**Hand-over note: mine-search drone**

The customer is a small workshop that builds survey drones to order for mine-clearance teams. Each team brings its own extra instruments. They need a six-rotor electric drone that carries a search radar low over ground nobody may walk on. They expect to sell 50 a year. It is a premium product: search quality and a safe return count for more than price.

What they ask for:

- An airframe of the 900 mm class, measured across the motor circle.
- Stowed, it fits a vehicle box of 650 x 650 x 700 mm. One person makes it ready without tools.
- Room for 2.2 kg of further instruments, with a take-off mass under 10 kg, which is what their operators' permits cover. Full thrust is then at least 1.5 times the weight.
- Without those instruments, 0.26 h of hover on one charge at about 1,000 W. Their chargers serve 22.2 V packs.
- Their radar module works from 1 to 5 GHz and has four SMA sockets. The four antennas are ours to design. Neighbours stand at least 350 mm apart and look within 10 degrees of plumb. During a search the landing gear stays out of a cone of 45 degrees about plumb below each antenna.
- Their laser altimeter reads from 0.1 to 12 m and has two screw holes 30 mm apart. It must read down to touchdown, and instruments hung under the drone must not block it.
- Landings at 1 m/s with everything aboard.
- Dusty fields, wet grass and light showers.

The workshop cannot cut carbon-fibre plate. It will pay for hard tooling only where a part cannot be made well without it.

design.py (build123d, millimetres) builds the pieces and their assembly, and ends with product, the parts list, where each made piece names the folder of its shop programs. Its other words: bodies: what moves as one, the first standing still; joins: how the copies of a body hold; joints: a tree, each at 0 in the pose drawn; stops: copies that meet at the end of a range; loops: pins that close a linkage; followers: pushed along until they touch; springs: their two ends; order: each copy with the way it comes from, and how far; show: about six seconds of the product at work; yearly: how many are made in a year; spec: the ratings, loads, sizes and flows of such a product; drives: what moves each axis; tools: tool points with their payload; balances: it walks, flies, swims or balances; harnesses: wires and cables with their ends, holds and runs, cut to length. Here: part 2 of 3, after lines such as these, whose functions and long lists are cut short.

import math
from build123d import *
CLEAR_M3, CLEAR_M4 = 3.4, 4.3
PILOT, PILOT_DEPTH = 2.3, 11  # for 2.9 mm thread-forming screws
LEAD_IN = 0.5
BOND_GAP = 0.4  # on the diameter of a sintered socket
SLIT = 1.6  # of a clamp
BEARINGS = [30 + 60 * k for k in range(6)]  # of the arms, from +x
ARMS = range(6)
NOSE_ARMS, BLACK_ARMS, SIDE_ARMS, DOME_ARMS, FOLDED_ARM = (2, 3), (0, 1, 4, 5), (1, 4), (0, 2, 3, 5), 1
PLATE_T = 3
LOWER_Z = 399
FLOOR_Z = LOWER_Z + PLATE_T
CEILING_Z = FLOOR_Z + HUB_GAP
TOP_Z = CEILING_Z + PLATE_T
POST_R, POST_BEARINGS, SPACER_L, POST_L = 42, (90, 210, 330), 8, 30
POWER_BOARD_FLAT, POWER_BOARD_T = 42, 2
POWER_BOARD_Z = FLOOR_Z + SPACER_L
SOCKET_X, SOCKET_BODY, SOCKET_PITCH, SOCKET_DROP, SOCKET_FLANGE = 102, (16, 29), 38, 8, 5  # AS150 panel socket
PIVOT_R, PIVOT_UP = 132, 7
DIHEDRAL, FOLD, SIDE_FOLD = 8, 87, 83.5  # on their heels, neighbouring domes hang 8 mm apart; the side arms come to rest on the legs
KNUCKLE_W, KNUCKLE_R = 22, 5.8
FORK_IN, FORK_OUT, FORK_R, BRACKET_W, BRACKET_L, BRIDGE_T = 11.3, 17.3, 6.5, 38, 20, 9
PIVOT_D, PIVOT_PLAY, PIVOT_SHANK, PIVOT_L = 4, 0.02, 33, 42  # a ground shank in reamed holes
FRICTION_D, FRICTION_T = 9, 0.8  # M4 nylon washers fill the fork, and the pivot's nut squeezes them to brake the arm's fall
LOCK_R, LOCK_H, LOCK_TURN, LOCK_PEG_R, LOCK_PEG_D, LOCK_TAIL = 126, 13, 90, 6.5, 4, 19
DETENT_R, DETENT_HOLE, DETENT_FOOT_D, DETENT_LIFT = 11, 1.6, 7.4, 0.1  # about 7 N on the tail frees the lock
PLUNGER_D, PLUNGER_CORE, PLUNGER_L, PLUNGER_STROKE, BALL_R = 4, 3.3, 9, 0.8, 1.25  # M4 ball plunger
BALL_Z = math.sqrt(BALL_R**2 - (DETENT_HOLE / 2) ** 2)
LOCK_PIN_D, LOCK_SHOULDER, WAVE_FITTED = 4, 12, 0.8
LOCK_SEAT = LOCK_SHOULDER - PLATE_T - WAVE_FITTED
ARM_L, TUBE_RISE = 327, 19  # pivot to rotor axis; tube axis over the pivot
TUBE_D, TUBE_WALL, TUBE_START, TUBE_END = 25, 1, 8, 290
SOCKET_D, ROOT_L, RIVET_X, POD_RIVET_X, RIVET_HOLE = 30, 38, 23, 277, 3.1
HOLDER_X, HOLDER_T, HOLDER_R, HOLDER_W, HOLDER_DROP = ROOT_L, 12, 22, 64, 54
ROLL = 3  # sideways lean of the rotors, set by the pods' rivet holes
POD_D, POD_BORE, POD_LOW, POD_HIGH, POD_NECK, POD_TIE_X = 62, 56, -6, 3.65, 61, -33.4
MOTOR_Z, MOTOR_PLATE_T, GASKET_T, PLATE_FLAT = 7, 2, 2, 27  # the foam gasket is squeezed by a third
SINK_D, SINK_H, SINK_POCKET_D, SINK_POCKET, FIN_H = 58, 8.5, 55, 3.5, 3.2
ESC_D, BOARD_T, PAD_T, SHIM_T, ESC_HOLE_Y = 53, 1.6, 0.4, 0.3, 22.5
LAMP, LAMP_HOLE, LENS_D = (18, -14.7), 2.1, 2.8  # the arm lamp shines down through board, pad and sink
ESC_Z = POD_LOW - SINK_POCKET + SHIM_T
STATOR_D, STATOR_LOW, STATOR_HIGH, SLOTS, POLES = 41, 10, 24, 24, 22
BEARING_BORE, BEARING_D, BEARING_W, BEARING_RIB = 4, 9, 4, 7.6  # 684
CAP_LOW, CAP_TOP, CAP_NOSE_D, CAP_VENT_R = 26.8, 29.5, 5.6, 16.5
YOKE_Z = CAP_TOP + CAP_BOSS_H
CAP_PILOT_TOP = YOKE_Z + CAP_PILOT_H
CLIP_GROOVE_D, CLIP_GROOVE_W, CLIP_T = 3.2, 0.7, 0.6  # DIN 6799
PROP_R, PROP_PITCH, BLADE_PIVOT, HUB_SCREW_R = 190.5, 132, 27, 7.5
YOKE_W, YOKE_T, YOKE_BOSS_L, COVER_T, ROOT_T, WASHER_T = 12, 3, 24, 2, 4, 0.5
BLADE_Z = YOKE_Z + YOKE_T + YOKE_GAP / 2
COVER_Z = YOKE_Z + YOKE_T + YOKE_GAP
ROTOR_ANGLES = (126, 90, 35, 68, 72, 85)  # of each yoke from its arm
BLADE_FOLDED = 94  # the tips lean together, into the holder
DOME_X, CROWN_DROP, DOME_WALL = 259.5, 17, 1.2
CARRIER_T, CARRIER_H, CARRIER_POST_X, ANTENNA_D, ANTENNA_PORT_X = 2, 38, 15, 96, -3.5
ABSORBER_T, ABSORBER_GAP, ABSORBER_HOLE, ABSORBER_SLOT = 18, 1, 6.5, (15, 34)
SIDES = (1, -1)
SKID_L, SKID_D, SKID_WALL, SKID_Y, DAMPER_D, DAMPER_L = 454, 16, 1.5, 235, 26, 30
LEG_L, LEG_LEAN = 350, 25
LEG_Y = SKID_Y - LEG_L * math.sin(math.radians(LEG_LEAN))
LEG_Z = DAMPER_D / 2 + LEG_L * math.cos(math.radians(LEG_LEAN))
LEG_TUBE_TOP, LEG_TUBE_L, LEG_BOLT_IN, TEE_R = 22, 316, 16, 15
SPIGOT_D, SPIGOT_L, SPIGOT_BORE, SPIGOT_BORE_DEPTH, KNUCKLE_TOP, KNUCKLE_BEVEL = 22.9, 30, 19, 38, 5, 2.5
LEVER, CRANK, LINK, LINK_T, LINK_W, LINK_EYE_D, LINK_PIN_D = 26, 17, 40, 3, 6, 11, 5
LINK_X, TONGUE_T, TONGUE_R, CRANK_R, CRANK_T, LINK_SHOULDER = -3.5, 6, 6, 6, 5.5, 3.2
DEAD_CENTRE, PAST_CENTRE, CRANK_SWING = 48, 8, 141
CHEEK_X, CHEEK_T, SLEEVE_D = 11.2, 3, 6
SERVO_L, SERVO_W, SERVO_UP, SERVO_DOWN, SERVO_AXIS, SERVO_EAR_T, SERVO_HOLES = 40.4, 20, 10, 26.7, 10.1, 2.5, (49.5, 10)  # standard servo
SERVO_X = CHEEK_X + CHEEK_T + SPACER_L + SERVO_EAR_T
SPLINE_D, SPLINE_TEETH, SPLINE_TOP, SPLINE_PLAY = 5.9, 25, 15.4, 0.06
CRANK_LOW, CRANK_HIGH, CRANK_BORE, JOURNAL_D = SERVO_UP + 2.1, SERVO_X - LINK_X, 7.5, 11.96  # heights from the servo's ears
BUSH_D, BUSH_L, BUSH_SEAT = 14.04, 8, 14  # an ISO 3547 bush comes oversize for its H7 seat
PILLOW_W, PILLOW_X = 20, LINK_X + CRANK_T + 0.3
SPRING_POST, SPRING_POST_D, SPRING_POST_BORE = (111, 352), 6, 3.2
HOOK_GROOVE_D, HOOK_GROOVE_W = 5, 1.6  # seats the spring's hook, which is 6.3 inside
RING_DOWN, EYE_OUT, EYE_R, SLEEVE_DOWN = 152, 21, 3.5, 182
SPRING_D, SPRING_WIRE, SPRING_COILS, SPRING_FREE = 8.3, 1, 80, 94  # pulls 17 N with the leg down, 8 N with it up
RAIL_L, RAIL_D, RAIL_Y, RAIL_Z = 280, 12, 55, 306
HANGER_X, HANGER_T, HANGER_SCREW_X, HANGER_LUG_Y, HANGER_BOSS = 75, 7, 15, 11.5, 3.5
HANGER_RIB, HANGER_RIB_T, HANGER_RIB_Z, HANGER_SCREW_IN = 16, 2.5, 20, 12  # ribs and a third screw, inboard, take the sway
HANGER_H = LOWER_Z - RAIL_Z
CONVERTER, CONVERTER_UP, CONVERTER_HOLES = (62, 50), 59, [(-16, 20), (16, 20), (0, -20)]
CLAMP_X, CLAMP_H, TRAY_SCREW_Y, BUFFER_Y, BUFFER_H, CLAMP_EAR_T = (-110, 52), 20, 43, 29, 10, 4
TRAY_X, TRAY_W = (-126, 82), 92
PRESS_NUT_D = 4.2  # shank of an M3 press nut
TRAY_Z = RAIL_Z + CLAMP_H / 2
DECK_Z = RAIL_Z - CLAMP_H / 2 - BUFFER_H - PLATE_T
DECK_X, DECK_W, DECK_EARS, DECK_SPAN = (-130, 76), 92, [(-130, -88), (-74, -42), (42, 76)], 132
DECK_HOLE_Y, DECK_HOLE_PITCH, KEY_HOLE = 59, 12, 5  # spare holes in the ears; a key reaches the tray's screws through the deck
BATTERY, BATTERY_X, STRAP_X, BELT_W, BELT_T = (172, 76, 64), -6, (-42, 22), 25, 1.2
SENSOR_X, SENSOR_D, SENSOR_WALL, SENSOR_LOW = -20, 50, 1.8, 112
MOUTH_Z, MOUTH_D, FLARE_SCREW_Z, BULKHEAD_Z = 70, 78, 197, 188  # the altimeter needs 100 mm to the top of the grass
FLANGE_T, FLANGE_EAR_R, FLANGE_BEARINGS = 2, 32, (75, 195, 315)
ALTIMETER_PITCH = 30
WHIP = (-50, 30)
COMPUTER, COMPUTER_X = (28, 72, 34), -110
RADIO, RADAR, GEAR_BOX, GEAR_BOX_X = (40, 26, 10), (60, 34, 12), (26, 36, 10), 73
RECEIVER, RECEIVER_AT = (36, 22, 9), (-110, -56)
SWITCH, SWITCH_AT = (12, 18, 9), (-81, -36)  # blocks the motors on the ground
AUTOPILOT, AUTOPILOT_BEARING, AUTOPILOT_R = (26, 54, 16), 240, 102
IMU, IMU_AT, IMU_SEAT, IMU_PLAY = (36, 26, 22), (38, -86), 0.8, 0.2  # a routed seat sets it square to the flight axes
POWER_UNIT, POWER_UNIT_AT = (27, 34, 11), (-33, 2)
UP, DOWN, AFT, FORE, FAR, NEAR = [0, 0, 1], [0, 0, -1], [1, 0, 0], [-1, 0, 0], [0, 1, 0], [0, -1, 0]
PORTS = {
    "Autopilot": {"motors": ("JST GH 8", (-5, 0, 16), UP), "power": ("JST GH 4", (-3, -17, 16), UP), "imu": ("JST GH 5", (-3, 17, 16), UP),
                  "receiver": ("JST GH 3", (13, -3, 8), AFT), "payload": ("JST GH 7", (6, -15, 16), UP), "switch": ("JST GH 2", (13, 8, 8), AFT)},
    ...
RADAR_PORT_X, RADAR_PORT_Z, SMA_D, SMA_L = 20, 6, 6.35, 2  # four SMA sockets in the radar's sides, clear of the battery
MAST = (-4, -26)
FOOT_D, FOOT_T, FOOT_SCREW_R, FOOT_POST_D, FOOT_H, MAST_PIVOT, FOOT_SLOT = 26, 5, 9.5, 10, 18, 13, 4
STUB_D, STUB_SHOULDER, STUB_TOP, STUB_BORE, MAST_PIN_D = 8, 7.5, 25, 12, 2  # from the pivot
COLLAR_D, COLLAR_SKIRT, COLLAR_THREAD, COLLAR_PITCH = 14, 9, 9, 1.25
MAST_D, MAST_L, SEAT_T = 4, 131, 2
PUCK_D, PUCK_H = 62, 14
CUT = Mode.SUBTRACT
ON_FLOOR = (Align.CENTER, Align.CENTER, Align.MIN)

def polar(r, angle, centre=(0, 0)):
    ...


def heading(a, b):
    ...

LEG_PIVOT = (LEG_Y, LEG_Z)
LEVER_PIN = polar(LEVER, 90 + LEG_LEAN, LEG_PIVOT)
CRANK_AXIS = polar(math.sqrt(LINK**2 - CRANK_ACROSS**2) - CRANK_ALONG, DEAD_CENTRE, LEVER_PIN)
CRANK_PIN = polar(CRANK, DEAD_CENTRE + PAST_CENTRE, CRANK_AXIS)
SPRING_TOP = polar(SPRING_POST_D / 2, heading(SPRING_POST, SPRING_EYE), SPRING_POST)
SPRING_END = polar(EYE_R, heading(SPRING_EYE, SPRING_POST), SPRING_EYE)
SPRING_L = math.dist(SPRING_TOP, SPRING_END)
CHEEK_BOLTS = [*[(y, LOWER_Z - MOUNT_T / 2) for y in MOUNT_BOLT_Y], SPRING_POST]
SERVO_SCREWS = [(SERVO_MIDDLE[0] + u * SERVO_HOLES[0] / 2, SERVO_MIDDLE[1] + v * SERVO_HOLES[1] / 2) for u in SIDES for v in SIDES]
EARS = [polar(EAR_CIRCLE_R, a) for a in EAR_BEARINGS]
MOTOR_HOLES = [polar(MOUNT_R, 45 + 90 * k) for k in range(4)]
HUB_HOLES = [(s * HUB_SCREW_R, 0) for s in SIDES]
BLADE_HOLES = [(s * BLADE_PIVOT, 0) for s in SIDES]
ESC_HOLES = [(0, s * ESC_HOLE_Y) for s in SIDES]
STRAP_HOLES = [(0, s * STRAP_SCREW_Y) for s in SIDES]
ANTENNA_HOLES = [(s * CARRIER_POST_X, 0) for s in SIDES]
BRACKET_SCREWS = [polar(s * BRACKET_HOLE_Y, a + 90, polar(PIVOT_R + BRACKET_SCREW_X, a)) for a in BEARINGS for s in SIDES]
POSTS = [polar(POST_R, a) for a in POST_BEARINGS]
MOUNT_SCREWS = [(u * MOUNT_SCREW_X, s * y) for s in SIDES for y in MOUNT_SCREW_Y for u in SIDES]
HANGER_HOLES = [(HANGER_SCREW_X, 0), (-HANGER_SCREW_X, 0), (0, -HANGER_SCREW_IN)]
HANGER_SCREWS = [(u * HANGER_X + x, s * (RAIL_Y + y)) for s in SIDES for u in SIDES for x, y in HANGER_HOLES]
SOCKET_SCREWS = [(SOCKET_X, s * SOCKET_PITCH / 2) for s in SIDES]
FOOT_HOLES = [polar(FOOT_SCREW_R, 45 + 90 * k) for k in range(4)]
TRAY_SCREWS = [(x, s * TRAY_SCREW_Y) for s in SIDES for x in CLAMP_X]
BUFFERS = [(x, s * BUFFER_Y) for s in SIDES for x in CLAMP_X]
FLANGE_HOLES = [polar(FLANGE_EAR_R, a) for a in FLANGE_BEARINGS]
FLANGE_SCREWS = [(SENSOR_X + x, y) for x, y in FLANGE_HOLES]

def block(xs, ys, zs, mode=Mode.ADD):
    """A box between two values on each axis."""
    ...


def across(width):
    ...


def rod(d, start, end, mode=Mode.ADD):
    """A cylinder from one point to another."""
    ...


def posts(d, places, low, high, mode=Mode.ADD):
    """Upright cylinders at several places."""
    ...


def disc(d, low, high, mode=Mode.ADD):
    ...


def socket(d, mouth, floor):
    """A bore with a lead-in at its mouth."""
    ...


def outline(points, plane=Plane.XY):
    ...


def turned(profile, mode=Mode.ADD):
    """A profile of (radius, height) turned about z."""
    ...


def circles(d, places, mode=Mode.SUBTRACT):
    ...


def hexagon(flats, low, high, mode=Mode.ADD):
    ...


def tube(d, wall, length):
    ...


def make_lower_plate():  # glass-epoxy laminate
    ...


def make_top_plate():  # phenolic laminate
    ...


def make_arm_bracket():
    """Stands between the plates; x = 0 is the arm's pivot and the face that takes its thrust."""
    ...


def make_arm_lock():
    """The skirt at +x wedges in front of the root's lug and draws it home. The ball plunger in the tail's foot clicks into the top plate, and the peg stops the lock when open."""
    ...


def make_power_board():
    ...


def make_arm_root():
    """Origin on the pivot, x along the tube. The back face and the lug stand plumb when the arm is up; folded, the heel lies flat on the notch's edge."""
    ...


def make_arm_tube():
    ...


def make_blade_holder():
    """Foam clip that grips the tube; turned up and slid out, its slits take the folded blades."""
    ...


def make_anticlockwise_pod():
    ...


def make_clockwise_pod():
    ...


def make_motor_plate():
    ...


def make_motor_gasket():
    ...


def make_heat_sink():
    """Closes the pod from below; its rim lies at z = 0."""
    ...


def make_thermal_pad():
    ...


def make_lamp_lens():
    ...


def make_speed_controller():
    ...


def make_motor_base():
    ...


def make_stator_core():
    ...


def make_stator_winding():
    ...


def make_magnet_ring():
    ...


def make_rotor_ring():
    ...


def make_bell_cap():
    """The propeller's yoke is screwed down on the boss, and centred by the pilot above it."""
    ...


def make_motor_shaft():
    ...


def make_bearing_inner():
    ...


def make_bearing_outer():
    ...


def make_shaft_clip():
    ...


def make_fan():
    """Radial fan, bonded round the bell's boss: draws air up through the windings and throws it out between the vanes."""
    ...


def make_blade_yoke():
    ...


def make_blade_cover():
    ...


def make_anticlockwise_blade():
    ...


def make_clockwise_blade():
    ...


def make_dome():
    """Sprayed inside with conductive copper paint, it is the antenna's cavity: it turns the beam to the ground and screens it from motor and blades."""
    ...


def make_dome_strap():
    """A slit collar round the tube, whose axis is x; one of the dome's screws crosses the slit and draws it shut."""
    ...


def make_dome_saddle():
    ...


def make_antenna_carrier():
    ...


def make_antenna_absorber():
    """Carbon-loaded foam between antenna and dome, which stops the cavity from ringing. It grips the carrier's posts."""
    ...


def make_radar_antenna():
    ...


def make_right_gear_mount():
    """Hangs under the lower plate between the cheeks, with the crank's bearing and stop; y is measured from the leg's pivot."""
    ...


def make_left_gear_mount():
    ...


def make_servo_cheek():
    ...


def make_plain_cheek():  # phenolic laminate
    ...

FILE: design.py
def make_leg_knuckle():
    """Origin on the pivot, z up the leg: a spigot in the leg tube below, the lever above."""
    low = -LEG_TUBE_TOP - SPIGOT_L
    with BuildPart() as knuckle:
        turned([(0, low + SPIGOT_BORE_DEPTH), (SPIGOT_BORE / 2, low + SPIGOT_BORE_DEPTH), (SPIGOT_BORE / 2, low), (SPIGOT_D / 2 - LEAD_IN, low), (SPIGOT_D / 2, low + LEAD_IN),
                (SPIGOT_D / 2, -LEG_TUBE_TOP), (TUBE_D / 2, -LEG_TUBE_TOP), (TUBE_D / 2, KNUCKLE_TOP), (0, KNUCKLE_TOP)])
        for s in SIDES:
            block((s * KNUCKLE_W / 2, s * TUBE_D), across(TUBE_D), (-LEG_TUBE_TOP - 1, KNUCKLE_TOP), CUT)
        with BuildSketch(Plane.YZ.offset(LINK_X)):
            with Locations((0, LEVER / 2)):
                SlotCenterToCenter(LEVER, 2 * TONGUE_R, rotation=90)
            with Locations((0, KNUCKLE_TOP)):
                Rectangle(2 * TONGUE_R + 10, 10)
            circles(10, [(s * (TONGUE_R + 5), KNUCKLE_TOP + 5) for s in SIDES])
        extrude(amount=TONGUE_T)
        edge, top = TUBE_D / 2 - KNUCKLE_BEVEL - 0.2, KNUCKLE_TOP + 0.2
        for s in SIDES:  # bevels that clear the link when the leg is up
            extrude(outline([(s * edge, top), (s * (edge + 4), top), (s * (edge + 4), top - 4)], Plane.YZ), TUBE_D, both=True, mode=CUT)
        rod(SLEEVE_D, (-20, 0, 0), (20, 0, 0), CUT)
        rod(4, (-20, 0, LEVER), (20, 0, LEVER), CUT)
        rod(3.1, (-20, 0, -LEG_TUBE_TOP - LEG_BOLT_IN), (20, 0, -LEG_TUBE_TOP - LEG_BOLT_IN), CUT)
    return knuckle.part


def make_pivot_sleeve():
    with BuildPart() as sleeve:
        disc(SLEEVE_D - 0.05, -CHEEK_X, CHEEK_X)
        chamfer(sleeve.edges().filter_by(GeomType.CIRCLE), 0.3)
        disc(4.1, -CHEEK_X, CHEEK_X, CUT)
    return sleeve.part


def make_spring_post():
    with BuildPart() as post:
        tube(SPRING_POST_D, (SPRING_POST_D - SPRING_POST_BORE) / 2, 2 * CHEEK_X)
        low, high = CHEEK_X - HOOK_GROOVE_W / 2, CHEEK_X + HOOK_GROOVE_W / 2
        turned([(HOOK_GROOVE_D / 2, low), (SPRING_POST_D, low), (SPRING_POST_D, high), (HOOK_GROOVE_D / 2, high)], CUT)
    return post.part


def make_gear_link():
    with BuildPart() as link:
        with BuildSketch() as sketch:
            Rectangle(LINK, LINK_W, align=(Align.MIN, Align.CENTER))
            circles(LINK_EYE_D, [(0, 0), (LINK, 0)], Mode.ADD)
            fillet(sketch.vertices().filter_by(lambda v: abs(v.Y) > 1), 6)
            circles(LINK_PIN_D, [(0, 0), (LINK, 0)])
        extrude(amount=LINK_T)
    return link.part


def make_leg_tube():
    with BuildPart() as leg:
        tube(TUBE_D, TUBE_WALL, LEG_TUBE_L)
        for z in (LEG_BOLT_IN, LEG_TUBE_L - LEG_BOLT_IN):
            rod(3.1, (-TUBE_D, 0, z), (TUBE_D, 0, z), CUT)
    return leg.part


def make_skid_tee():
    seat = LEG_L - LEG_TUBE_TOP - LEG_TUBE_L
    with BuildPart() as tee:
        turned([(0, 0), (9.5, 0), (TEE_R, seat - 3), (TEE_R, 36), (0, 36)])
        rod(SKID_D + 5, (-15, 0, 0), (15, 0, 0))
        socket(TUBE_D + BOND_GAP, (0, 0, 36), (0, 0, seat))
        socket(SKID_D + BOND_GAP, (15, 0, 0), (-15, 0, 0))
        rod(3.2, (-20, 0, seat + LEG_BOLT_IN), (20, 0, seat + LEG_BOLT_IN), CUT)
    return tee.part


def make_skid():
    with BuildPart() as skid:
        tube(SKID_D, SKID_WALL, SKID_L)
    return skid.part


def make_skid_damper():
    """Rubber cap with a tread ring between two collars; the skid ends at z = 0."""
    r = DAMPER_D / 2
    with BuildPart() as damper:
        turned([(0, 3), (r - 3, 3), (r - 1.5, 1.5), (r - 1.5, -3), (r - 3, -4), (r - 3, -5.5), (r, -7), (r, -11.5), (r - 0.5, -12), (r, -12.5), (r, -17), (r - 3, -18.5),
                (r - 3, -21), (r - 1.5, -22), (r - 1.5, 4.5 - DAMPER_L), (r - 3, 3 - DAMPER_L),
                (SKID_D / 2 + 0.4, 3 - DAMPER_L), (SKID_D / 2 - 0.35, 4 - DAMPER_L), (SKID_D / 2 - 0.35, 0), (0, 0)])
    return damper.part


def make_spring_ring():
    with BuildPart() as ring:
        disc(TUBE_D + 4, -5, 5)
        extrude(outline([(12, -5), (EYE_OUT, -EYE_R), (EYE_OUT, EYE_R - 0.5), (12, EYE_R - 0.5)], Plane.YZ), 2, both=True)
        rod(2 * EYE_R, (-2, EYE_OUT, 0), (2, EYE_OUT, 0))
        rod(2.5, (-2, EYE_OUT, 0), (2, EYE_OUT, 0), CUT)
        socket(TUBE_D + BOND_GAP, (0, 0, 5), (0, 0, -5))
    return ring.part


def make_leg_sleeve():
    with BuildPart() as sleeve:
        turned([(0, -10), (15.5, -10), (16.5, -9), (16.5, -6), (15.5, -5), (15.5, 5), (16.5, 6), (16.5, 9), (15.5, 10), (0, 10)])
        socket(TUBE_D + BOND_GAP, (0, 0, 10), (0, 0, -10))
    return sleeve.part


def make_leg_spring():
    with BuildPart() as spring:
        tube(SPRING_D, SPRING_WIRE, SPRING_L)
    return spring.part


def make_servo():
    """The ears' underside lies on z = 0, the output's axis is z."""
    middle = SERVO_AXIS - SERVO_L / 2
    with BuildPart() as servo:
        block((SERVO_AXIS - SERVO_L, SERVO_AXIS), across(SERVO_W), (-SERVO_DOWN, SERVO_UP))
        fillet(servo.edges().filter_by(Axis.Z), 1)
        with BuildSketch():
            with Locations((middle, 0)):
                RectangleRounded(54.5, SERVO_W, 1.6)
                with GridLocations(*SERVO_HOLES, 2, 2):
                    Circle(CLEAR_M4 / 2, mode=CUT)
        extrude(amount=SERVO_EAR_T)
        disc(13, SERVO_UP, SERVO_UP + 1.6)
        posts(10, [(-8, 0)], SERVO_UP, SERVO_UP + 1.6)
        disc(SPLINE_D + 0.1, SERVO_UP - 5, SERVO_UP + 2, CUT)
    return servo.part


def spline(play=0):
    """Outline of the 25-tooth servo spline."""
    return [polar((SPLINE_D + play) / 2 - 0.35 * (k % 2), 180 * k / SPLINE_TEETH) for k in range(2 * SPLINE_TEETH)]


def make_servo_output():
    with BuildPart() as output:
        disc(SPLINE_D + 0.02, SERVO_UP - 5, SERVO_UP + 2)
        extrude(outline(spline(), Plane.XY.offset(SERVO_UP + 2)), SPLINE_TOP - SERVO_UP - 2)
        disc(3, SPLINE_TOP - 6, SPLINE_TOP, CUT)
    return output.part


def make_gear_crank():
    """Its journal runs in the mount and takes the link's pull, so that the servo gives only torque."""
    with BuildPart() as crank:
        with BuildSketch(Plane.XY.offset(CRANK_HIGH)):
            with Locations((CRANK / 2, 0)):
                SlotCenterToCenter(CRANK, 2 * CRANK_R)
            circles(4, [(CRANK, 0)])
        extrude(amount=-CRANK_T)
        disc(JOURNAL_D, CRANK_LOW, CRANK_HIGH)
        disc(CRANK_BORE, SPLINE_TOP, CRANK_HIGH, CUT)
        extrude(outline(spline(SPLINE_PLAY), Plane.XY.offset(CRANK_LOW)), SPLINE_TOP - CRANK_LOW, mode=CUT)
    return crank.part


def make_crank_bush():
    with BuildPart() as bush:
        turned([(CRANK_R, 0), (BUSH_D / 2 - 0.3, 0), (BUSH_D / 2, 0.6), (BUSH_D / 2, BUSH_L - 0.6), (BUSH_D / 2 - 0.3, BUSH_L), (CRANK_R, BUSH_L)])
    return bush.part


# ---------------------------------------------------------------- rails and payload
def make_rail():
    with BuildPart() as rail:
        tube(RAIL_D, TUBE_WALL, RAIL_L)
    return rail.part


def make_rail_cap():
    with BuildPart() as cap:
        turned([(0, 2.5), (6, 2.5), (7.5, 1), (7.5, -9), (RAIL_D / 2 - 0.3, -9), (RAIL_D / 2 - 0.3, 0), (0, 0)])
    return cap.part


def make_rail_hanger():
    """Origin on the rail, +y outward: a truss of channel section, with a slit clamp at its foot and three bosses for a board."""
    bosses = [(x, CONVERTER_UP + z) for x, z in CONVERTER_HOLES]
    with BuildSketch(Plane.XZ) as windows:
        add(outline([(-7, 48), (7, 48), (13, 76), (-13, 76)]))
        add(outline([(-2.5, 16), (2.5, 16), (6, 36), (-6, 36)]))
        fillet(windows.vertices(), 2)
    face = HANGER_T / 2
    side = outline([(-8, 0), (8, 0), (8, 12), (21, 78), (21, HANGER_H), (-21, HANGER_H), (-21, 78), (-8, 12)])
    with BuildPart() as hanger:
        extrude(Plane.XZ * side, HANGER_RIB, both=True)
        extrude(outline([(-face, 0), (face, 0), (face, HANGER_H), (-HANGER_RIB, HANGER_H), (-HANGER_RIB, 78), (-face, HANGER_RIB_Z)], Plane.YZ), 25, both=True, mode=Mode.INTERSECT)
        with BuildSketch(Plane.XZ.offset(face)):
            add(side)
            offset(amount=-HANGER_RIB_T)
            with Locations((0, HANGER_H)):
                Rectangle(7, PILOT_DEPTH, align=(Align.CENTER, Align.MAX), mode=CUT)  # boss of the inboard screw
                Rectangle(50, 5, align=(Align.CENTER, Align.MAX), mode=CUT)
        extrude(amount=HANGER_RIB, mode=CUT)
        extrude(windows.sketch, HANGER_T, both=True, mode=CUT)
        rod(RAIL_D + 6, (-8, 0, 0), (8, 0, 0))
        block(across(9), (0, HANGER_LUG_Y + 4), (-3.5, 10))
        socket(RAIL_D + 0.1, (8, 0, 0), (-8, 0, 0))
        block(across(20), (0, 20), across(SLIT), CUT)
        posts(CLEAR_M3, [(0, HANGER_LUG_Y)], -4, 0, CUT)
        posts(PILOT, [(0, HANGER_LUG_Y)], 0, 10, CUT)
        posts(PILOT, HANGER_HOLES, HANGER_H - PILOT_DEPTH, HANGER_H, CUT)
        for x, z in bosses:
            rod(6.5, (x, 0, z), (x, HANGER_T / 2 + HANGER_BOSS, z))
            rod(PILOT, (x, -HANGER_T, z), (x, HANGER_T, z), CUT)
    return hanger.part


def make_rail_clamp():
    """Origin on the rail, +y outward. The tray's screw comes from below and draws the slit shut; the ear carries a rubber mount."""
    screw, ear, low = TRAY_SCREW_Y - RAIL_Y, BUFFER_Y - RAIL_Y, -CLAMP_H / 2
    with BuildPart() as clamp:
        block(across(14), (screw - 4, 9), across(CLAMP_H))
        fillet(clamp.edges().filter_by(Axis.X).group_by(Axis.Y)[-1], 8)
        block(across(14), (ear, screw), (low, low + CLAMP_EAR_T))
        posts(14, [(0, ear)], low, low + CLAMP_EAR_T)
        socket(RAIL_D + 0.1, (7, 0, 0), (-7, 0, 0))
        block(across(20), (screw - 5, 0), across(SLIT), CUT)
        posts(CLEAR_M3, [(0, screw)], low, CLAMP_H, CUT)
        posts(CLEAR_M4, [(0, ear)], low, 0, CUT)
    return clamp.part


def make_battery_tray():  # phenolic laminate
    with BuildPart() as tray:
        with BuildSketch() as sketch:
            with Locations((sum(TRAY_X) / 2, 0)):
                Rectangle(TRAY_X[1] - TRAY_X[0], TRAY_W)
            with Locations(*[(x, 0) for x in CLAMP_X]):
                Rectangle(16, TRAY_W + 10)
            fillet(sketch.vertices(), 2)
            with Locations(*[(x, s * (BATTERY[1] / 2 + 1.5)) for x in STRAP_X for s in SIDES]):
                SlotOverall(BELT_W + 5, 3.5, mode=CUT)
            with Locations(*[(BATTERY_X + x, 0) for x in (-64, -4, 58)]):
                RectangleRounded(24, 44, 6, mode=CUT)
            circles(PRESS_NUT_D, TRAY_SCREWS)
        extrude(amount=PLATE_T)
    return tray.part


def make_payload_deck():
    with BuildPart() as deck:
        with BuildSketch() as sketch:
            with Locations((sum(DECK_X) / 2, 0)):
                Rectangle(DECK_X[1] - DECK_X[0], DECK_W)
            for start, end in DECK_EARS:
                with Locations(((start + end) / 2, 0)):
                    Rectangle(end - start, DECK_SPAN)
            fillet(sketch.vertices().filter_by(lambda v: abs(v.Y) < DECK_W / 2 + 1), 5)
            fillet(sketch.vertices().filter_by(lambda v: abs(v.Y) > DECK_SPAN / 2 - 1), 12)
            circles(CLEAR_M4, BUFFERS)
            circles(CLEAR_M3, FLANGE_SCREWS)
            circles(CLEAR_M3, [((sum(ear) + u * DECK_HOLE_PITCH) / 2, s * DECK_HOLE_Y) for ear in DECK_EARS for u in SIDES for s in SIDES])
            circles(KEY_HOLE, TRAY_SCREWS)
            circles(30, [(SENSOR_X, 0)])
            circles(7, [WHIP])
        extrude(amount=PLATE_T)
    return deck.part


def make_converter_board():
    with BuildPart() as board:
        with BuildSketch():
            RectangleRounded(*CONVERTER, 3)
            circles(3.2, CONVERTER_HOLES)
        extrude(amount=BOARD_T)
    return board.part


def make_tube_flange():
    with BuildPart() as flange:
        disc(SENSOR_D + 5, -18, 0)
        with BuildSketch():
            with PolarLocations(FLANGE_EAR_R / 2, len(FLANGE_BEARINGS), FLANGE_BEARINGS[0]):
                SlotCenterToCenter(FLANGE_EAR_R, 11)
        extrude(amount=-PILOT_DEPTH)
        socket(SENSOR_D + BOND_GAP, (0, 0, -18), (0, 0, -FLANGE_T))
        disc(SENSOR_D - 10, -FLANGE_T, 0, CUT)
        posts(PILOT, FLANGE_HOLES, -PILOT_DEPTH, 0, CUT)
    return flange.part


def make_sensor_tube():
    with BuildPart() as pipe:
        tube(SENSOR_D, SENSOR_WALL, DECK_Z - FLANGE_T - SENSOR_LOW)
        rod(CLEAR_M3, (0, -SENSOR_D, FLARE_SCREW_Z - SENSOR_LOW), (0, SENSOR_D, FLARE_SCREW_Z - SENSOR_LOW), CUT)
    return pipe.part


def make_tube_flare():
    """Bell mouth; its spigot goes up the tube, whose end is at z = 0, and carries the altimeter on a bulkhead."""
    r, spigot, mouth = SENSOR_D / 2, SENSOR_D / 2 - SENSOR_WALL - 0.25, MOUTH_D / 2
    low, shelf, screw = MOUTH_Z - SENSOR_LOW, BULKHEAD_Z - SENSOR_LOW, FLARE_SCREW_Z - SENSOR_LOW
    top = screw + 5
    with BuildPart() as flare:
        with BuildSketch(Plane.XZ):
            with BuildLine():
                TangentArc((r, 0), (mouth, low + 1.5), tangent=(0, -1))
                Polyline((mouth, low + 1.5), (mouth, low), (mouth - 1.5, low))
                TangentArc((spigot - 1.6, 0), (mouth - 1.5, low), tangent=(0, -1))
                Polyline((spigot - 1.6, 0), (spigot - 1.6, shelf), (7, shelf), (7, shelf + 2), (spigot - 1.6, shelf + 2), (spigot - 1.6, top), (spigot - LEAD_IN, top),
                         (spigot, top - LEAD_IN), (spigot, 0), (r, 0))
            make_face()
        revolve(axis=Axis.Z)
        for s in SIDES:
            block(across(7), (s * 14, s * (spigot - 1)), (shelf + 1, screw + 3.5))
            rod(PILOT, (0, s * 14, screw), (0, s * r, screw), CUT)
        bosses = [(s * ALTIMETER_PITCH / 2, 0) for s in SIDES]
        posts(7, bosses, shelf, shelf + PILOT_DEPTH)
        posts(PILOT, bosses, shelf, shelf + PILOT_DEPTH, CUT)
    return flare.part


# ---------------------------------------------------------------- mast
def make_mast_foot():
    with BuildPart() as foot:
        turned([(0, 0), (FOOT_D / 2, 0), (FOOT_D / 2, FOOT_T - LEAD_IN), (FOOT_D / 2 - LEAD_IN, FOOT_T), (FOOT_POST_D / 2, FOOT_T), (FOOT_POST_D / 2, FOOT_H - 0.3),
                (FOOT_POST_D / 2 - 0.3, FOOT_H), (0, FOOT_H)])
        block(across(FOOT_D), across(FOOT_SLOT), (MAST_PIVOT - STUB_D / 2, FOOT_H), CUT)
        rod(MAST_PIN_D - 0.02, (0, -FOOT_D, MAST_PIVOT), (0, FOOT_D, MAST_PIVOT), CUT)
        posts(3, FOOT_HOLES, 0, FOOT_T, CUT)
    return foot.part


def make_mast_stub():
    """Origin on the pin: a ball-ended tongue below, M8 for the collar above."""
    r, neck = STUB_D / 2, STUB_D / 2 - 0.1
    with BuildPart() as stub:
        with BuildSketch(Plane.XZ):
            with BuildLine():
                RadiusArc((0, -neck), (neck, 0), -neck)
                Polyline((neck, 0), (r, 1), (r, STUB_TOP - 0.8), (r - 0.8, STUB_TOP), ((MAST_D + 0.1) / 2, STUB_TOP), ((MAST_D + 0.1) / 2, STUB_TOP - STUB_BORE),
                         (0, STUB_TOP - STUB_BORE), (0, -neck))
            make_face()
        revolve(axis=Axis.Z)
        for s in SIDES:
            block(across(10), (s * (FOOT_SLOT - 0.1) / 2, s * 5), (-5, STUB_SHOULDER), CUT)
        rod(MAST_PIN_D + 0.1, (0, -5, 0), (0, 5, 0), CUT)
    return stub.part


def make_mast_collar():
    """Screws down over the hinge; its inner shoulder, z = 0, bears on the foot."""
    r, bore = COLLAR_D / 2, FOOT_POST_D / 2 + 0.05
    with BuildPart() as collar:
        turned([(bore + 0.3, -COLLAR_SKIRT), (r - 0.3, -COLLAR_SKIRT), (r, 0.3 - COLLAR_SKIRT), (r, 3), (r - 1.5, COLLAR_THREAD), (STUB_D / 2, COLLAR_THREAD), (STUB_D / 2, 0),
                (bore, 0), (bore, 0.3 - COLLAR_SKIRT)])
    return collar.part


def make_mast_rod():
    with BuildPart() as mast:
        disc(MAST_D, 0, MAST_L)
    return mast.part


def make_puck_seat():
    with BuildPart() as seat:
        turned([(0, SEAT_T), (17, SEAT_T), (17, 0), (6, -1), (4, -4), (3.6, -12), (0, -12)])
        socket(MAST_D + BOND_GAP, (0, 0, -12), (0, 0, 0))
    return seat.part


# ---------------------------------------------------------------- bought units
def case(size, corner=3):
    """A module's case, standing on z = 0."""
    with BuildPart(mode=Mode.PRIVATE) as body:
        with BuildSketch():
            RectangleRounded(size[0], size[1], corner)
        extrude(amount=size[2])
        chamfer(body.edges().group_by(Axis.Z)[-1], 0.8)
    return body.part


def ports(module):
    """The recesses that a module's plugs go into."""
    for plug, mouth, out in PORTS[module].values():
        family, pins = plug.rsplit(" ", 1)
        pitch, ends, height, depth = {"JST GH": (1.25, 1.7, 4.6, 3.2), "JST XH": (2.5, 2.8, 6.1, 5.2), "Dupont": (2.54, 0.4, 3, 6.2)}[family]
        with Locations(Plane(mouth, x_dir=AFT if out[1] else FAR, z_dir=out).location):
            block(across(pitch * int(pins) + ends), across(height), (-depth, 1), CUT)


def make_module(name, size):
    with BuildPart() as module:
        add(case(size))
        ports(name)
    return module.part


def make_radar():
    with BuildPart() as radar:
        add(make_module("Radar module", RADAR))
        reach = RADAR[1] / 2 + SMA_L
        for s in SIDES:
            rod(SMA_D, (s * RADAR_PORT_X, -reach, RADAR_PORT_Z), (s * RADAR_PORT_X, reach, RADAR_PORT_Z))
    return radar.part


def make_computer():
    with BuildPart() as computer:
        add(case(COMPUTER))
        with Locations(*[(-COMPUTER[0] / 2, 0, z) for z in range(18, 32, 4)]):  # cooling grooves
            Box(3, COMPUTER[1] - 12, 2, mode=CUT)
        ports("Payload computer")
    return computer.part


def make_satellite_puck():
    r = PUCK_D / 2
    with BuildPart() as puck:
        with BuildSketch(Plane.XZ):
            with BuildLine():
                Polyline((r - 11, PUCK_H), (0, PUCK_H), (0, 0), (r - 6, 0), (r, 3.5), (r, 6))
                SagittaArc((r - 11, PUCK_H), (r, 6), 1.2)
            make_face()
        revolve(axis=Axis.Z)
        rod(7, (-r + 8, 0, 5), (-r - 4, 0, 5))
    return puck.part


def make_receiver():
    """Hangs under the deck, its two aerials pointing down."""
    with BuildPart() as receiver:
        add(case(RECEIVER))
        rod(1.2, (-10, 6, 4), (-17, 8, 56))
        rod(1.2, (3, 6, 4), (8, 8, 62))
        ports("Receiver")
    return receiver.part


def make_motor_switch():
    """Hangs under the deck, its button pointing down."""
    with BuildPart() as switch:
        add(case(SWITCH))
        disc(8, SWITCH[2], SWITCH[2] + 2)
    return switch.part


def make_radio():
    with BuildPart() as radio:
        add(case(RADIO))
        disc(SMA_D, -9, 0)
        ports("Telemetry radio")
    return radio.part


def make_whip_aerial():
    with BuildPart() as whip:
        turned([(SMA_D / 2, 0), (5.5, 0), (5.5, -16), (7, -18), (7, -110), (5.5, -186), (4, -189), (0, -189), (0, -8), (SMA_D / 2, -8)])
    return whip.part


def make_altimeter():
    with BuildPart() as sensor:
        block(across(21), across(30), (-16, 0))
        fillet(sensor.edges().filter_by(Axis.Z), 5)
        with BuildSketch():
            SlotCenterToCenter(ALTIMETER_PITCH, 8)
            circles(3.2, [(s * ALTIMETER_PITCH / 2, 0) for s in SIDES])
        extrude(amount=-2)
        posts(11, [(0, -7), (0, 7)], -16, -14, CUT)
        ports("Altimeter")
    return sensor.part


def make_battery():
    with BuildPart() as battery:
        Box(*BATTERY, align=ON_FLOOR)
        fillet(battery.edges().filter_by(Axis.X), 4)
    return battery.part


def make_battery_strap():
    width, height = BATTERY[1], BATTERY[2] + PLATE_T
    with BuildPart() as strap:
        for grow, mode in ((BELT_T, Mode.ADD), (0, CUT)):
            with BuildSketch(Plane.YZ) as loop:
                with Locations((0, height / 2)):
                    Rectangle(width + 2 * grow, height + 2 * grow)
                fillet(loop.vertices().group_by(Axis.Y)[-1], 4 + grow)
            extrude(amount=BELT_W / 2, both=True, mode=mode)
    return strap.part


def make_battery_socket():
    """Its flange lies on the lower plate, its mouth looks down."""
    with BuildPart() as body:
        with BuildSketch(Plane.XY.offset(-SOCKET_DROP)):
            RectangleRounded(*SOCKET_BODY, 3)
        extrude(amount=2 * SOCKET_DROP)
        with BuildSketch():
            SlotCenterToCenter(SOCKET_PITCH, 9, rotation=90)
            circles(3, [(0, s * SOCKET_PITCH / 2) for s in SIDES])
        extrude(amount=SOCKET_FLANGE)
    return body.part


# ---------------------------------------------------------------- standard parts
def make_cap_screw(d, length):
    head, key = {2: (3.8, 1.5), 3: (5.5, 2.5), 4: (7, 3)}[d]
    with BuildPart() as screw:
        turned([(0, -length), (0.38 * d, -length), (d / 2, 0.12 * d - length), (d / 2, 0), (head / 2, 0), (head / 2, 0.9 * d), (head / 2 - 0.1 * d, d), (0, d)])
        hexagon(key, 0.45 * d, d, CUT)
    return screw.part


def make_button_screw(length):
    with BuildPart() as screw:
        turned([(0, -length), (1.15, -length), (1.5, 0.35 - length), (1.5, 0), (2.85, 0), (2.85, 0.3), (2.3, 1.1), (1.3, 1.65), (0, 1.65)])
        hexagon(2, 0.65, 1.65, CUT)
    return screw.part


def make_tapping_screw(length):
    with BuildPart() as screw:
        turned([(0, -length), (0.3, -length), (1.45, 2.3 - length), (1.45, 0), (2.75, 0), (2.75, 1.4), (1.8, 2.4), (0, 2.4)])
        block(across(3), across(0.7), (1.1, 2.4), CUT)
        block(across(0.7), across(3), (1.1, 2.4), CUT)
    return screw.part


def make_shoulder_screw(d, shoulder):
    """The thread is one size under the shoulder, and as long as the shoulder is thick."""
    core, shank, head, top = (d - 1) / 2, (d - 0.04) / 2, d - 0.5, shoulder + d - 1
    with BuildPart() as screw:
        turned([(0, -d), (core, -d), (core, 0), (shank, 0), (shank, shoulder), (head, shoulder), (head, top), (0, top)])
        hexagon(d / 2, shoulder + 1, top, CUT)
    return screw.part


def make_pivot_screw():
    with BuildPart() as screw:
        add(make_cap_screw(PIVOT_D, PIVOT_L))
        turned([((PIVOT_D - PIVOT_PLAY) / 2, 0), ((PIVOT_D - PIVOT_PLAY) / 2, -PIVOT_SHANK), (PIVOT_D, -PIVOT_SHANK), (PIVOT_D, 0)], CUT)
    return screw.part


def make_plunger_body():
    lip = 0.12 * BALL_R
    mouth = math.sqrt(BALL_R**2 - (BALL_R - PLUNGER_STROKE - lip) ** 2) + 0.02
    with BuildPart() as body:
        disc(PLUNGER_D, -PLUNGER_L, 0)
        chamfer(body.edges().filter_by(GeomType.CIRCLE), 0.08 * PLUNGER_D)
        disc(2 * mouth, -lip, 0, CUT)  # rolled in, keeps the ball
        disc(2 * BALL_R + 0.1, -lip - 0.6 * PLUNGER_L, -lip, CUT)  # room for the spring
        block(across(2 * PLUNGER_D), across(0.6), (-PLUNGER_L, 0.7 - PLUNGER_L), CUT)
    return body.part


def make_plunger_ball():
    with BuildPart() as ball:
        with Locations((0, 0, PLUNGER_STROKE - BALL_R)):
            Sphere(BALL_R)
    return ball.part


def make_press_nut():
    with BuildPart() as nut:
        turned([(1.5, -0.9), (PRESS_NUT_D / 2, -0.9), (PRESS_NUT_D / 2, 0), (3.15, 0), (3.15, 1.5), (1.5, 1.5)])
    return nut.part


def make_wave_washer():
    with BuildPart() as washer:
        tube(9, (9 - CLEAR_M4) / 2, WAVE_FITTED + 0.04)
    return washer.part


def make_lock_nut(d):
    flats, body, height = {3: (5.5, 2.4, 4), 4: (7, 3.2, 5)}[d]
    with BuildPart() as nut:
        hexagon(flats, 0, body)
        disc(flats - 0.4, body, height)
        disc(d, 0, height, CUT)
    return nut.part


def make_ring(bore, outside, height):
    """Washers and spacers."""
    with BuildPart() as ring:
        tube(outside, (outside - bore) / 2, height)
    return ring.part


def make_insert():
    with BuildPart() as insert:
        turned([(1.5, -4), (2, -4), (2, 0), (1.5, 0)])
    return insert.part


def make_hub_post():
    with BuildPart() as post:
        hexagon(5.5, 0, POST_L)
        disc(3, 0, 8, CUT)
        disc(3, POST_L - 8, POST_L, CUT)
    return post.part


def make_rivet():
    grip = (SOCKET_D - TUBE_D) / 2 + TUBE_WALL + 0.2
    with BuildPart() as rivet:
        turned([(0.8, 1.3), (1.8, 1.1), (3.1, 0.45), (3.1, 0), (1.5, 0), (1.5, -grip), (2.1, -grip), (2.1, -grip - 1.5), (1.4, -grip - 2.5), (0.8, -grip - 2.5)])
    return rivet.part


def make_rubber_mount():
    with BuildPart() as mount:
        turned([(0, -10), (2, -10), (2, 0), (5, 0), (5, BUFFER_H), (2, BUFFER_H), (2, BUFFER_H + 10), (0, BUFFER_H + 10)])
    return mount.part


def make_mast_pin():
    with BuildPart() as pin:
        disc(MAST_PIN_D, 0, 8)
        chamfer(pin.edges().filter_by(GeomType.CIRCLE), 0.2)
    return pin.part


# ---------------------------------------------------------------- places
OVER = Rot(180, 0, 0)
HANDS = [1 if k % 2 == 0 else -1 for k in ARMS]  # 1: anticlockwise from above
RADIAL = [Rot(0, 0, a) for a in BEARINGS]
BRACKET = [r * Pos(PIVOT_R, 0, FLOOR_Z) for r in RADIAL]
HINGE = [b * Pos(0, 0, PIVOT_UP) for b in BRACKET]
LOCK = [r * Pos(LOCK_R, 0, TOP_Z) for r in RADIAL]
LOCK_TURNED = [LOCK[k] * Rot(0, 0, LOCK_TURN * (k == FOLDED_ARM)) for k in ARMS]
DETENT = [p * Pos(-DETENT_R, 0, 0) for p in LOCK_TURNED]
ROOT = [HINGE[k] * Rot(0, SIDE_FOLD * (k == FOLDED_ARM) - DIHEDRAL, 0) for k in ARMS]
TUBE = [r * Pos(0, 0, TUBE_RISE) for r in ROOT]
HOLDER = [TUBE[k] * Rot(180 * (k == FOLDED_ARM), 0, 0) * Plane.YZ.offset(HOLDER_X).location for k in ARMS]
POD = [TUBE[k] * Pos(ARM_L, 0, 0) * Rot(ROLL * HANDS[k], 0, 0) for k in ARMS]
MOTOR = [p * Pos(0, 0, MOTOR_Z) for p in POD]
ROTOR = [m * Rot(0, 0, a) for m, a in zip(MOTOR, ROTOR_ANGLES)]
BLADE_TURNS = [[s * BLADE_FOLDED * (k == FOLDED_ARM) for s in SIDES] for k in ARMS]
BLADE = [[ROTOR[k] * Rot(0, 0, 180 * n) * Pos(BLADE_PIVOT, 0, BLADE_Z) * Rot(0, 0, BLADE_TURNS[k][n]) for n in (0, 1)] for k in ARMS]
DOME = [TUBE[k] * Pos(DOME_X, 0, 0) for k in DOME_ARMS]
CARRIER = [d * Pos(0, 0, -CROWN_DROP - DOME_WALL) for d in DOME]
LEG = [Pos(0, s * LEG_Y, LEG_Z) * Rot(s * LEG_LEAN, 0, 0) for s in SIDES]
SPRING = [Plane((0, s * SPRING_TOP[0], SPRING_TOP[1]), z_dir=(0, s * (SPRING_END[0] - SPRING_TOP[0]), SPRING_END[1] - SPRING_TOP[1])).location for s in SIDES]
KNUCKLE_BOLT, TEE_BOLT = ([leg * Pos(0, 0, -LEG_TUBE_TOP - down) for leg in LEG] for down in (LEG_BOLT_IN, LEG_TUBE_L - LEG_BOLT_IN))
HANGER = [Pos(u * HANGER_X, s * RAIL_Y, RAIL_Z) * Rot(0, 0, 90 - 90 * s) for s in SIDES for u in SIDES]
CLAMP = [Pos(x, s * RAIL_Y, RAIL_Z) * Rot(0, 0, 90 - 90 * s) for s in SIDES for x in CLAMP_X]

CONVERTER_AT = Pos(-HANGER_X, -RAIL_Y - HANGER_T / 2 - HANGER_BOSS, RAIL_Z + CONVERTER_UP) * Rot(90, 0, 0)
MODULE = {
    "Autopilot": Rot(0, 0, AUTOPILOT_BEARING) * Pos(AUTOPILOT_R, 0, FLOOR_Z),
    "Inertial unit": Pos(*IMU_AT, FLOOR_Z - IMU_SEAT),
    "Power unit": Pos(*POWER_UNIT_AT, TOP_Z),
    "Radar module": Pos(0, 0, LOWER_Z) * OVER,
    "Gear controller": Pos(GEAR_BOX_X, 0, LOWER_Z) * OVER,
    "Payload computer": Pos(COMPUTER_X, 0, TRAY_Z + PLATE_T),
    "Receiver": Pos(*RECEIVER_AT, DECK_Z) * OVER,
    "Motor switch": Pos(*SWITCH_AT, DECK_Z) * OVER,
    "Telemetry radio": Pos(*WHIP, DECK_Z + PLATE_T),
    "Altimeter": Pos(SENSOR_X, 0, BULKHEAD_Z),
}
FOOT = Pos(*MAST, TOP_Z)
TO_X, TO_MINUS_X, TO_Y, TO_MINUS_Y = Rot(0, 90, 0), Rot(0, -90, 0), Rot(-90, 0, 0), Rot(90, 0, 0)  # where a piece's z points


def in_gear(side, x, place, angle=0, way=-1):
    """A piece of the retract at (y, z), its z along way * x and its x at that angle from outward."""
    out, up = polar(1, angle)
    return Plane((x, side * place[0], place[1]), x_dir=(0, side * out, up), z_dir=(way, 0, 0)).location


if __name__ == "__main__":
    bracket, lock, root, arm_tube, holder = make_arm_bracket(), make_arm_lock(), make_arm_root(), make_arm_tube(), make_blade_holder()
    anticlockwise_pod, clockwise_pod, absorber = make_anticlockwise_pod(), make_clockwise_pod(), make_antenna_absorber()
    pivot, plunger, ball, press_nut = make_pivot_screw(), make_plunger_body(), make_plunger_ball(), make_press_nut()
    friction_washer = make_ring(CLEAR_M4, FRICTION_D, FRICTION_T)
    motor_plate, gasket, sink, thermal_pad, controller = make_motor_plate(), make_motor_gasket(), make_heat_sink(), make_thermal_pad(), make_speed_controller()
    base, core, winding, magnets, rotor_ring, cap = make_motor_base(), make_stator_core(), make_stator_winding(), make_magnet_ring(), make_rotor_ring(), make_bell_cap()
    shaft, inner, outer, clip, fan, lens = make_motor_shaft(), make_bearing_inner(), make_bearing_outer(), make_shaft_clip(), make_fan(), make_lamp_lens()
    yoke, cover, anticlockwise, clockwise = make_blade_yoke(), make_blade_cover(), make_anticlockwise_blade(), make_clockwise_blade()
    dome, strap, saddle, carrier, antenna = make_dome(), make_dome_strap(), make_dome_saddle(), make_antenna_carrier(), make_radar_antenna()
    servo_cheek, plain_cheek, knuckle, sleeve, link = make_servo_cheek(), make_plain_cheek(), make_leg_knuckle(), make_pivot_sleeve(), make_gear_link()
    leg_tube, tee, skid, damper, spring_ring, leg_sleeve, spring = make_leg_tube(), make_skid_tee(), make_skid(), make_skid_damper(), make_spring_ring(), make_leg_sleeve(), make_leg_spring()
    servo, output, crank = make_servo(), make_servo_output(), make_gear_crank()
    rail, rail_cap, hanger, clamp, belt, rubber_mount = make_rail(), make_rail_cap(), make_rail_hanger(), make_rail_clamp(), make_battery_strap(), make_rubber_mount()
    button = {length: make_button_screw(length) for length in (6, 8, 10, 14, 16, 18, 20, 25)}
    tapping = {length: make_tapping_screw(length) for length in (9.5, 13, 19)}
    m2x6, m3x30, m3x35, m4x35, nut_m3, nut_m4 = make_cap_screw(2, 6), make_cap_screw(3, 30), make_cap_screw(3, 35), make_cap_screw(4, 35), make_lock_nut(3), make_lock_nut(4)
    lock_screw, link_screw = make_shoulder_screw(LOCK_PIN_D, LOCK_SHOULDER), make_shoulder_screw(LINK_PIN_D, LINK_SHOULDER)
    insert, post, rivet, wave_washer, spring_post = make_insert(), make_hub_post(), make_rivet(), make_wave_washer(), make_spring_post()
    washer_m3, shim, spacer, bush = make_ring(3.2, 7, WASHER_T), make_ring(2.2, 5, SHIM_T), make_ring(3.2, 6, SPACER_L), make_crank_bush()

    assembly = Compound(children=[
        Pos(0, 0, LOWER_Z) * make_lower_plate(),  # Lower plate-1
        Pos(0, 0, CEILING_Z) * make_top_plate(),  # Top plate-1
        *[b * bracket for b in BRACKET],  # Arm bracket
        *[Pos(*p, LOWER_Z) * OVER * tapping[13] for p in BRACKET_SCREWS],  # Lower screw
        *[Pos(*p, TOP_Z) * tapping[13] for p in BRACKET_SCREWS],  # Top screw
        *[p * lock for p in LOCK_TURNED],  # Arm lock
        *[p * Pos(0, 0, DETENT_LIFT) * OVER * plunger for p in DETENT],  # Detent plunger
        *[p * Pos(0, 0, BALL_Z + PLUNGER_STROKE - BALL_R) * OVER * ball for p in DETENT],  # Detent ball
        *[p * Pos(0, 0, -PLATE_T) * insert for p in LOCK],  # Lock insert
        *[p * Pos(0, 0, LOCK_SEAT) * wave_washer for p in LOCK],  # Lock washer
        *[p * Pos(0, 0, -PLATE_T) * lock_screw for p in LOCK],  # Lock screw
        *[h * Pos(0, -FORK_OUT, 0) * TO_MINUS_Y * pivot for h in HINGE],  # Arm pivot
        *[h * Pos(0, s * FORK_IN, 0) * Rot(90 * s, 0, 0) * friction_washer for h in HINGE for s in SIDES],  # Friction washer
        *[h * Pos(0, FORK_OUT, 0) * TO_Y * nut_m4 for h in HINGE],  # Arm pivot nut
        Pos(0, 0, POWER_BOARD_Z) * make_power_board(),  # Power board-1
        *[Pos(*p, FLOOR_Z) * spacer for p in POSTS],  # Board spacer
        *[Pos(*p, POWER_BOARD_Z + POWER_BOARD_T) * post for p in POSTS],  # Hub post
        *[Pos(*p, LOWER_Z) * OVER * button[18] for p in POSTS],  # Board screw
        *[Pos(*p, TOP_Z) * button[8] for p in POSTS],  # Post screw
        Pos(SOCKET_X, 0, FLOOR_Z) * make_battery_socket(),  # Battery socket-1
        *[Pos(*p, LOWER_Z) * OVER * button[8] for p in SOCKET_SCREWS],  # Socket screw
        MODULE["Autopilot"] * make_module("Autopilot", AUTOPILOT),  # Autopilot-1
        MODULE["Inertial unit"] * make_module("Inertial unit", IMU),  # Inertial unit-1
        MODULE["Power unit"] * make_module("Power unit", POWER_UNIT),  # Power unit-1
        MODULE["Radar module"] * make_radar(),  # Radar module-1
        MODULE["Gear controller"] * make_module("Gear controller", GEAR_BOX),  # Gear controller-1

        *[ROOT[k] * root for k in NOSE_ARMS],  # Red root
        *[ROOT[k] * root for k in BLACK_ARMS],  # Black root
        *[t * arm_tube for t in TUBE],  # Arm tube
        *[t * Pos(RIVET_X, s * SOCKET_D / 2, 0) * Rot(-90 * s, 0, 0) * rivet for t in TUBE for s in SIDES],  # Root rivet
        *[h * holder for h in HOLDER],  # Blade holder
        *[POD[k] * anticlockwise_pod for k in NOSE_ARMS if HANDS[k] > 0],  # Red anticlockwise pod
        *[POD[k] * clockwise_pod for k in NOSE_ARMS if HANDS[k] < 0],  # Red clockwise pod
        *[POD[k] * anticlockwise_pod for k in BLACK_ARMS if HANDS[k] > 0],  # Black anticlockwise pod
        *[POD[k] * clockwise_pod for k in BLACK_ARMS if HANDS[k] < 0],  # Black clockwise pod
        *[t * Pos(POD_RIVET_X, 0, s * SOCKET_D / 2) * Rot(90 - 90 * s, 0, 0) * rivet for t in TUBE for s in SIDES],  # Pod rivet
        *[p * Pos(0, 0, POD_LOW) * sink for p in POD],  # Heat sink
        *[p * Pos(*LAMP, POD_LOW - SINK_H) * lens for p in POD],  # Lamp lens
        *[p * Pos(0, 0, ESC_Z - SHIM_T) * thermal_pad for p in POD],  # Thermal pad
        *[p * Pos(*h, ESC_Z - SHIM_T) * shim for p in POD for h in ESC_HOLES],  # Controller washer
        *[p * Pos(0, 0, ESC_Z) * controller for p in POD],  # Speed controller
        *[p * Pos(*h, ESC_Z + BOARD_T) * m2x6 for p in POD for h in ESC_HOLES],  # Controller screw
        *[m * Pos(0, 0, -MOTOR_PLATE_T - GASKET_T) * gasket for m in MOTOR],  # Motor gasket
        *[m * Pos(0, 0, -MOTOR_PLATE_T) * motor_plate for m in MOTOR],  # Motor plate
        *[m * Pos(*e, 0) * button[20] for m in MOTOR for e in EARS],  # Pod screw
        *[m * Pos(*h, -MOTOR_PLATE_T) * OVER * button[8] for m in MOTOR for h in MOTOR_HOLES],  # Motor screw
        *[m * base for m in MOTOR],  # Motor base
        *[m * core for m in MOTOR],  # Stator core
        *[m * winding for m in MOTOR],  # Stator winding
        *[m * Pos(0, 0, z) * outer for m in MOTOR for z in (0, STATOR_HIGH - BEARING_W)],  # Bearing outer ring
        *[m * Pos(0, 0, z) * inner for m in MOTOR for z in (0, STATOR_HIGH - BEARING_W)],  # Bearing inner ring
        *[r * shaft for r in ROTOR],  # Motor shaft
        *[m * Pos(0, 0, -(CLIP_GROOVE_W + CLIP_T) / 2) * clip for m in MOTOR],  # Shaft clip
        *[m * Pos(0, 0, CAP_PILOT_TOP + (CLIP_GROOVE_W - CLIP_T) / 2) * clip for m in MOTOR],  # Bell clip
        *[r * cap for r in ROTOR],  # Bell cap
        *[r * rotor_ring for r in ROTOR],  # Rotor ring
        *[r * magnets for r in ROTOR],  # Magnet ring
        *[r * Pos(0, 0, CAP_TOP) * fan for r in ROTOR],  # Fan
        *[r * Pos(0, 0, YOKE_Z) * yoke for r in ROTOR],  # Blade yoke
        *[ROTOR[k] * Pos(0, 0, COVER_Z) * cover for k in NOSE_ARMS],  # Red blade cover
        *[ROTOR[k] * Pos(0, 0, COVER_Z) * cover for k in BLACK_ARMS],  # Black blade cover
        *[r * Pos(*h, COVER_Z + COVER_T) * button[16] for r in ROTOR for h in HUB_HOLES],  # Yoke screw
        *[r * Pos(*h, COVER_Z + COVER_T) * button[10] for r in ROTOR for h in BLADE_HOLES],  # Blade screw
        *[r * Pos(*h, z) * washer_m3 for r in ROTOR for z in (YOKE_Z + YOKE_T, COVER_Z - WASHER_T) for h in BLADE_HOLES],  # Blade washer
        *[b * anticlockwise for pair in BLADE[0::2] for b in pair],  # Anticlockwise blade
        *[b * clockwise for pair in BLADE[1::2] for b in pair],  # Clockwise blade

        *[d * strap for d in DOME],  # Dome strap
        *[d * saddle for d in DOME],  # Dome saddle
        *[d * Pos(0, 0, -CROWN_DROP) * dome for d in DOME],  # Dome
        *[c * carrier for c in CARRIER],  # Antenna carrier
        *[c * Pos(*h, -CARRIER_T) * OVER * tapping[19] for c in CARRIER for h in STRAP_HOLES],  # Dome screw
        *[c * Pos(0, 0, ABSORBER_GAP - CARRIER_H) * absorber for c in CARRIER],  # Antenna absorber
        *[c * Pos(0, 0, -CARRIER_H - BOARD_T) * antenna for c in CARRIER],  # Radar antenna
        *[c * Pos(*h, -CARRIER_H - BOARD_T) * OVER * tapping[9.5] for c in CARRIER for h in ANTENNA_HOLES],  # Antenna screw

        Pos(0, LEG_Y, LOWER_Z) * make_right_gear_mount(),  # Right gear mount-1
        Pos(0, -LEG_Y, LOWER_Z) * Rot(0, 0, 180) * make_left_gear_mount(),  # Left gear mount-1
        *[in_gear(s, PILLOW_X, CRANK_AXIS, way=1) * bush for s in SIDES],  # Crank bush
        *[Pos(*p, FLOOR_Z) * button[8] for p in MOUNT_SCREWS],  # Mount screw
        *[in_gear(s, CHEEK_X + CHEEK_T / 2, LEG_PIVOT, way=s) * servo_cheek for s in SIDES],  # Servo cheek
        *[in_gear(s, -CHEEK_X - CHEEK_T / 2, LEG_PIVOT, way=s) * plain_cheek for s in SIDES],  # Plain cheek
        *[in_gear(s, CHEEK_X + CHEEK_T, p, way=1) * m3x35 for s in SIDES for p in CHEEK_BOLTS],  # Cheek bolt
        *[in_gear(s, -CHEEK_X - CHEEK_T, p) * nut_m3 for s in SIDES for p in CHEEK_BOLTS],  # Cheek nut
        *[in_gear(s, CHEEK_X, SPRING_POST) * spring_post for s in SIDES],  # Spring post
        *[in_gear(s, 0, LEG_PIVOT) * sleeve for s in SIDES],  # Pivot sleeve
        *[in_gear(s, CHEEK_X + CHEEK_T, LEG_PIVOT, way=1) * m4x35 for s in SIDES],  # Leg pivot
        *[in_gear(s, -CHEEK_X - CHEEK_T, LEG_PIVOT) * nut_m4 for s in SIDES],  # Leg pivot nut
        *[in_gear(s, SERVO_X, CRANK_AXIS) * servo for s in SIDES],  # Servo
        *[in_gear(s, CHEEK_X + CHEEK_T, p, way=1) * spacer for s in SIDES for p in SERVO_SCREWS],  # Servo spacer
        *[in_gear(s, SERVO_X, p, way=1) * button[14] for s in SIDES for p in SERVO_SCREWS],  # Servo screw
        *[in_gear(s, SERVO_X, CRANK_AXIS, DEAD_CENTRE + PAST_CENTRE) * output for s in SIDES],  # Servo output
        *[in_gear(s, SERVO_X, CRANK_AXIS, DEAD_CENTRE + PAST_CENTRE) * crank for s in SIDES],  # Gear crank
        *[in_gear(s, SERVO_X - SPLINE_TOP, CRANK_AXIS) * washer_m3 for s in SIDES],  # Crank washer
        *[in_gear(s, SERVO_X - SPLINE_TOP - WASHER_T, CRANK_AXIS) * button[6] for s in SIDES],  # Crank screw
        *[in_gear(s, LINK_X - 0.1, LEVER_PIN, heading(LEVER_PIN, CRANK_PIN)) * link for s in SIDES],  # Gear link
        *[in_gear(s, LINK_X, p) * link_screw for s in SIDES for p in (CRANK_PIN, LEVER_PIN)],  # Link screw
        *[leg * knuckle for leg in LEG],  # Leg knuckle
        *[leg * Pos(0, 0, -LEG_TUBE_TOP - LEG_TUBE_L) * leg_tube for leg in LEG],  # Leg tube
        *[b * Pos(-TUBE_D / 2, 0, 0) * TO_MINUS_X * m3x30 for b in KNUCKLE_BOLT],  # Leg bolt
        *[b * Pos(TUBE_D / 2, 0, 0) * TO_X * nut_m3 for b in KNUCKLE_BOLT],  # Leg nut
        *[b * Pos(-TEE_R, 0, 0) * TO_MINUS_X * m3x35 for b in TEE_BOLT],  # Tee bolt
        *[b * Pos(TEE_R, 0, 0) * TO_X * nut_m3 for b in TEE_BOLT],  # Tee nut
        *[leg * Pos(0, 0, -RING_DOWN) * Rot(0, 0, 90 - 90 * s) * spring_ring for leg, s in zip(LEG, SIDES)],  # Spring ring
        *[leg * Pos(0, 0, -SLEEVE_DOWN) * leg_sleeve for leg in LEG],  # Leg sleeve
        *[leg * Pos(0, 0, -LEG_L) * tee for leg in LEG],  # Skid tee
        *[leg * Pos(-SKID_L / 2, 0, -LEG_L) * TO_X * skid for leg in LEG],  # Skid
        *[leg * Pos(-SKID_L / 2, 0, -LEG_L) * TO_MINUS_X * damper for leg in LEG],  # Black damper
        LEG[0] * Pos(SKID_L / 2, 0, -LEG_L) * TO_X * damper,  # Black damper-3
        LEG[1] * Pos(SKID_L / 2, 0, -LEG_L) * TO_X * damper,  # Red damper-1
        *[p * spring for p in SPRING],  # Leg spring

        *[h * hanger for h in HANGER],  # Rail hanger
        *[Pos(*p, FLOOR_Z) * tapping[13] for p in HANGER_SCREWS],  # Hanger screw
        *[h * Pos(0, HANGER_LUG_Y, -3.5) * OVER * tapping[13] for h in HANGER],  # Pinch screw
        *[Pos(-RAIL_L / 2, s * RAIL_Y, RAIL_Z) * TO_X * rail for s in SIDES],  # Rail
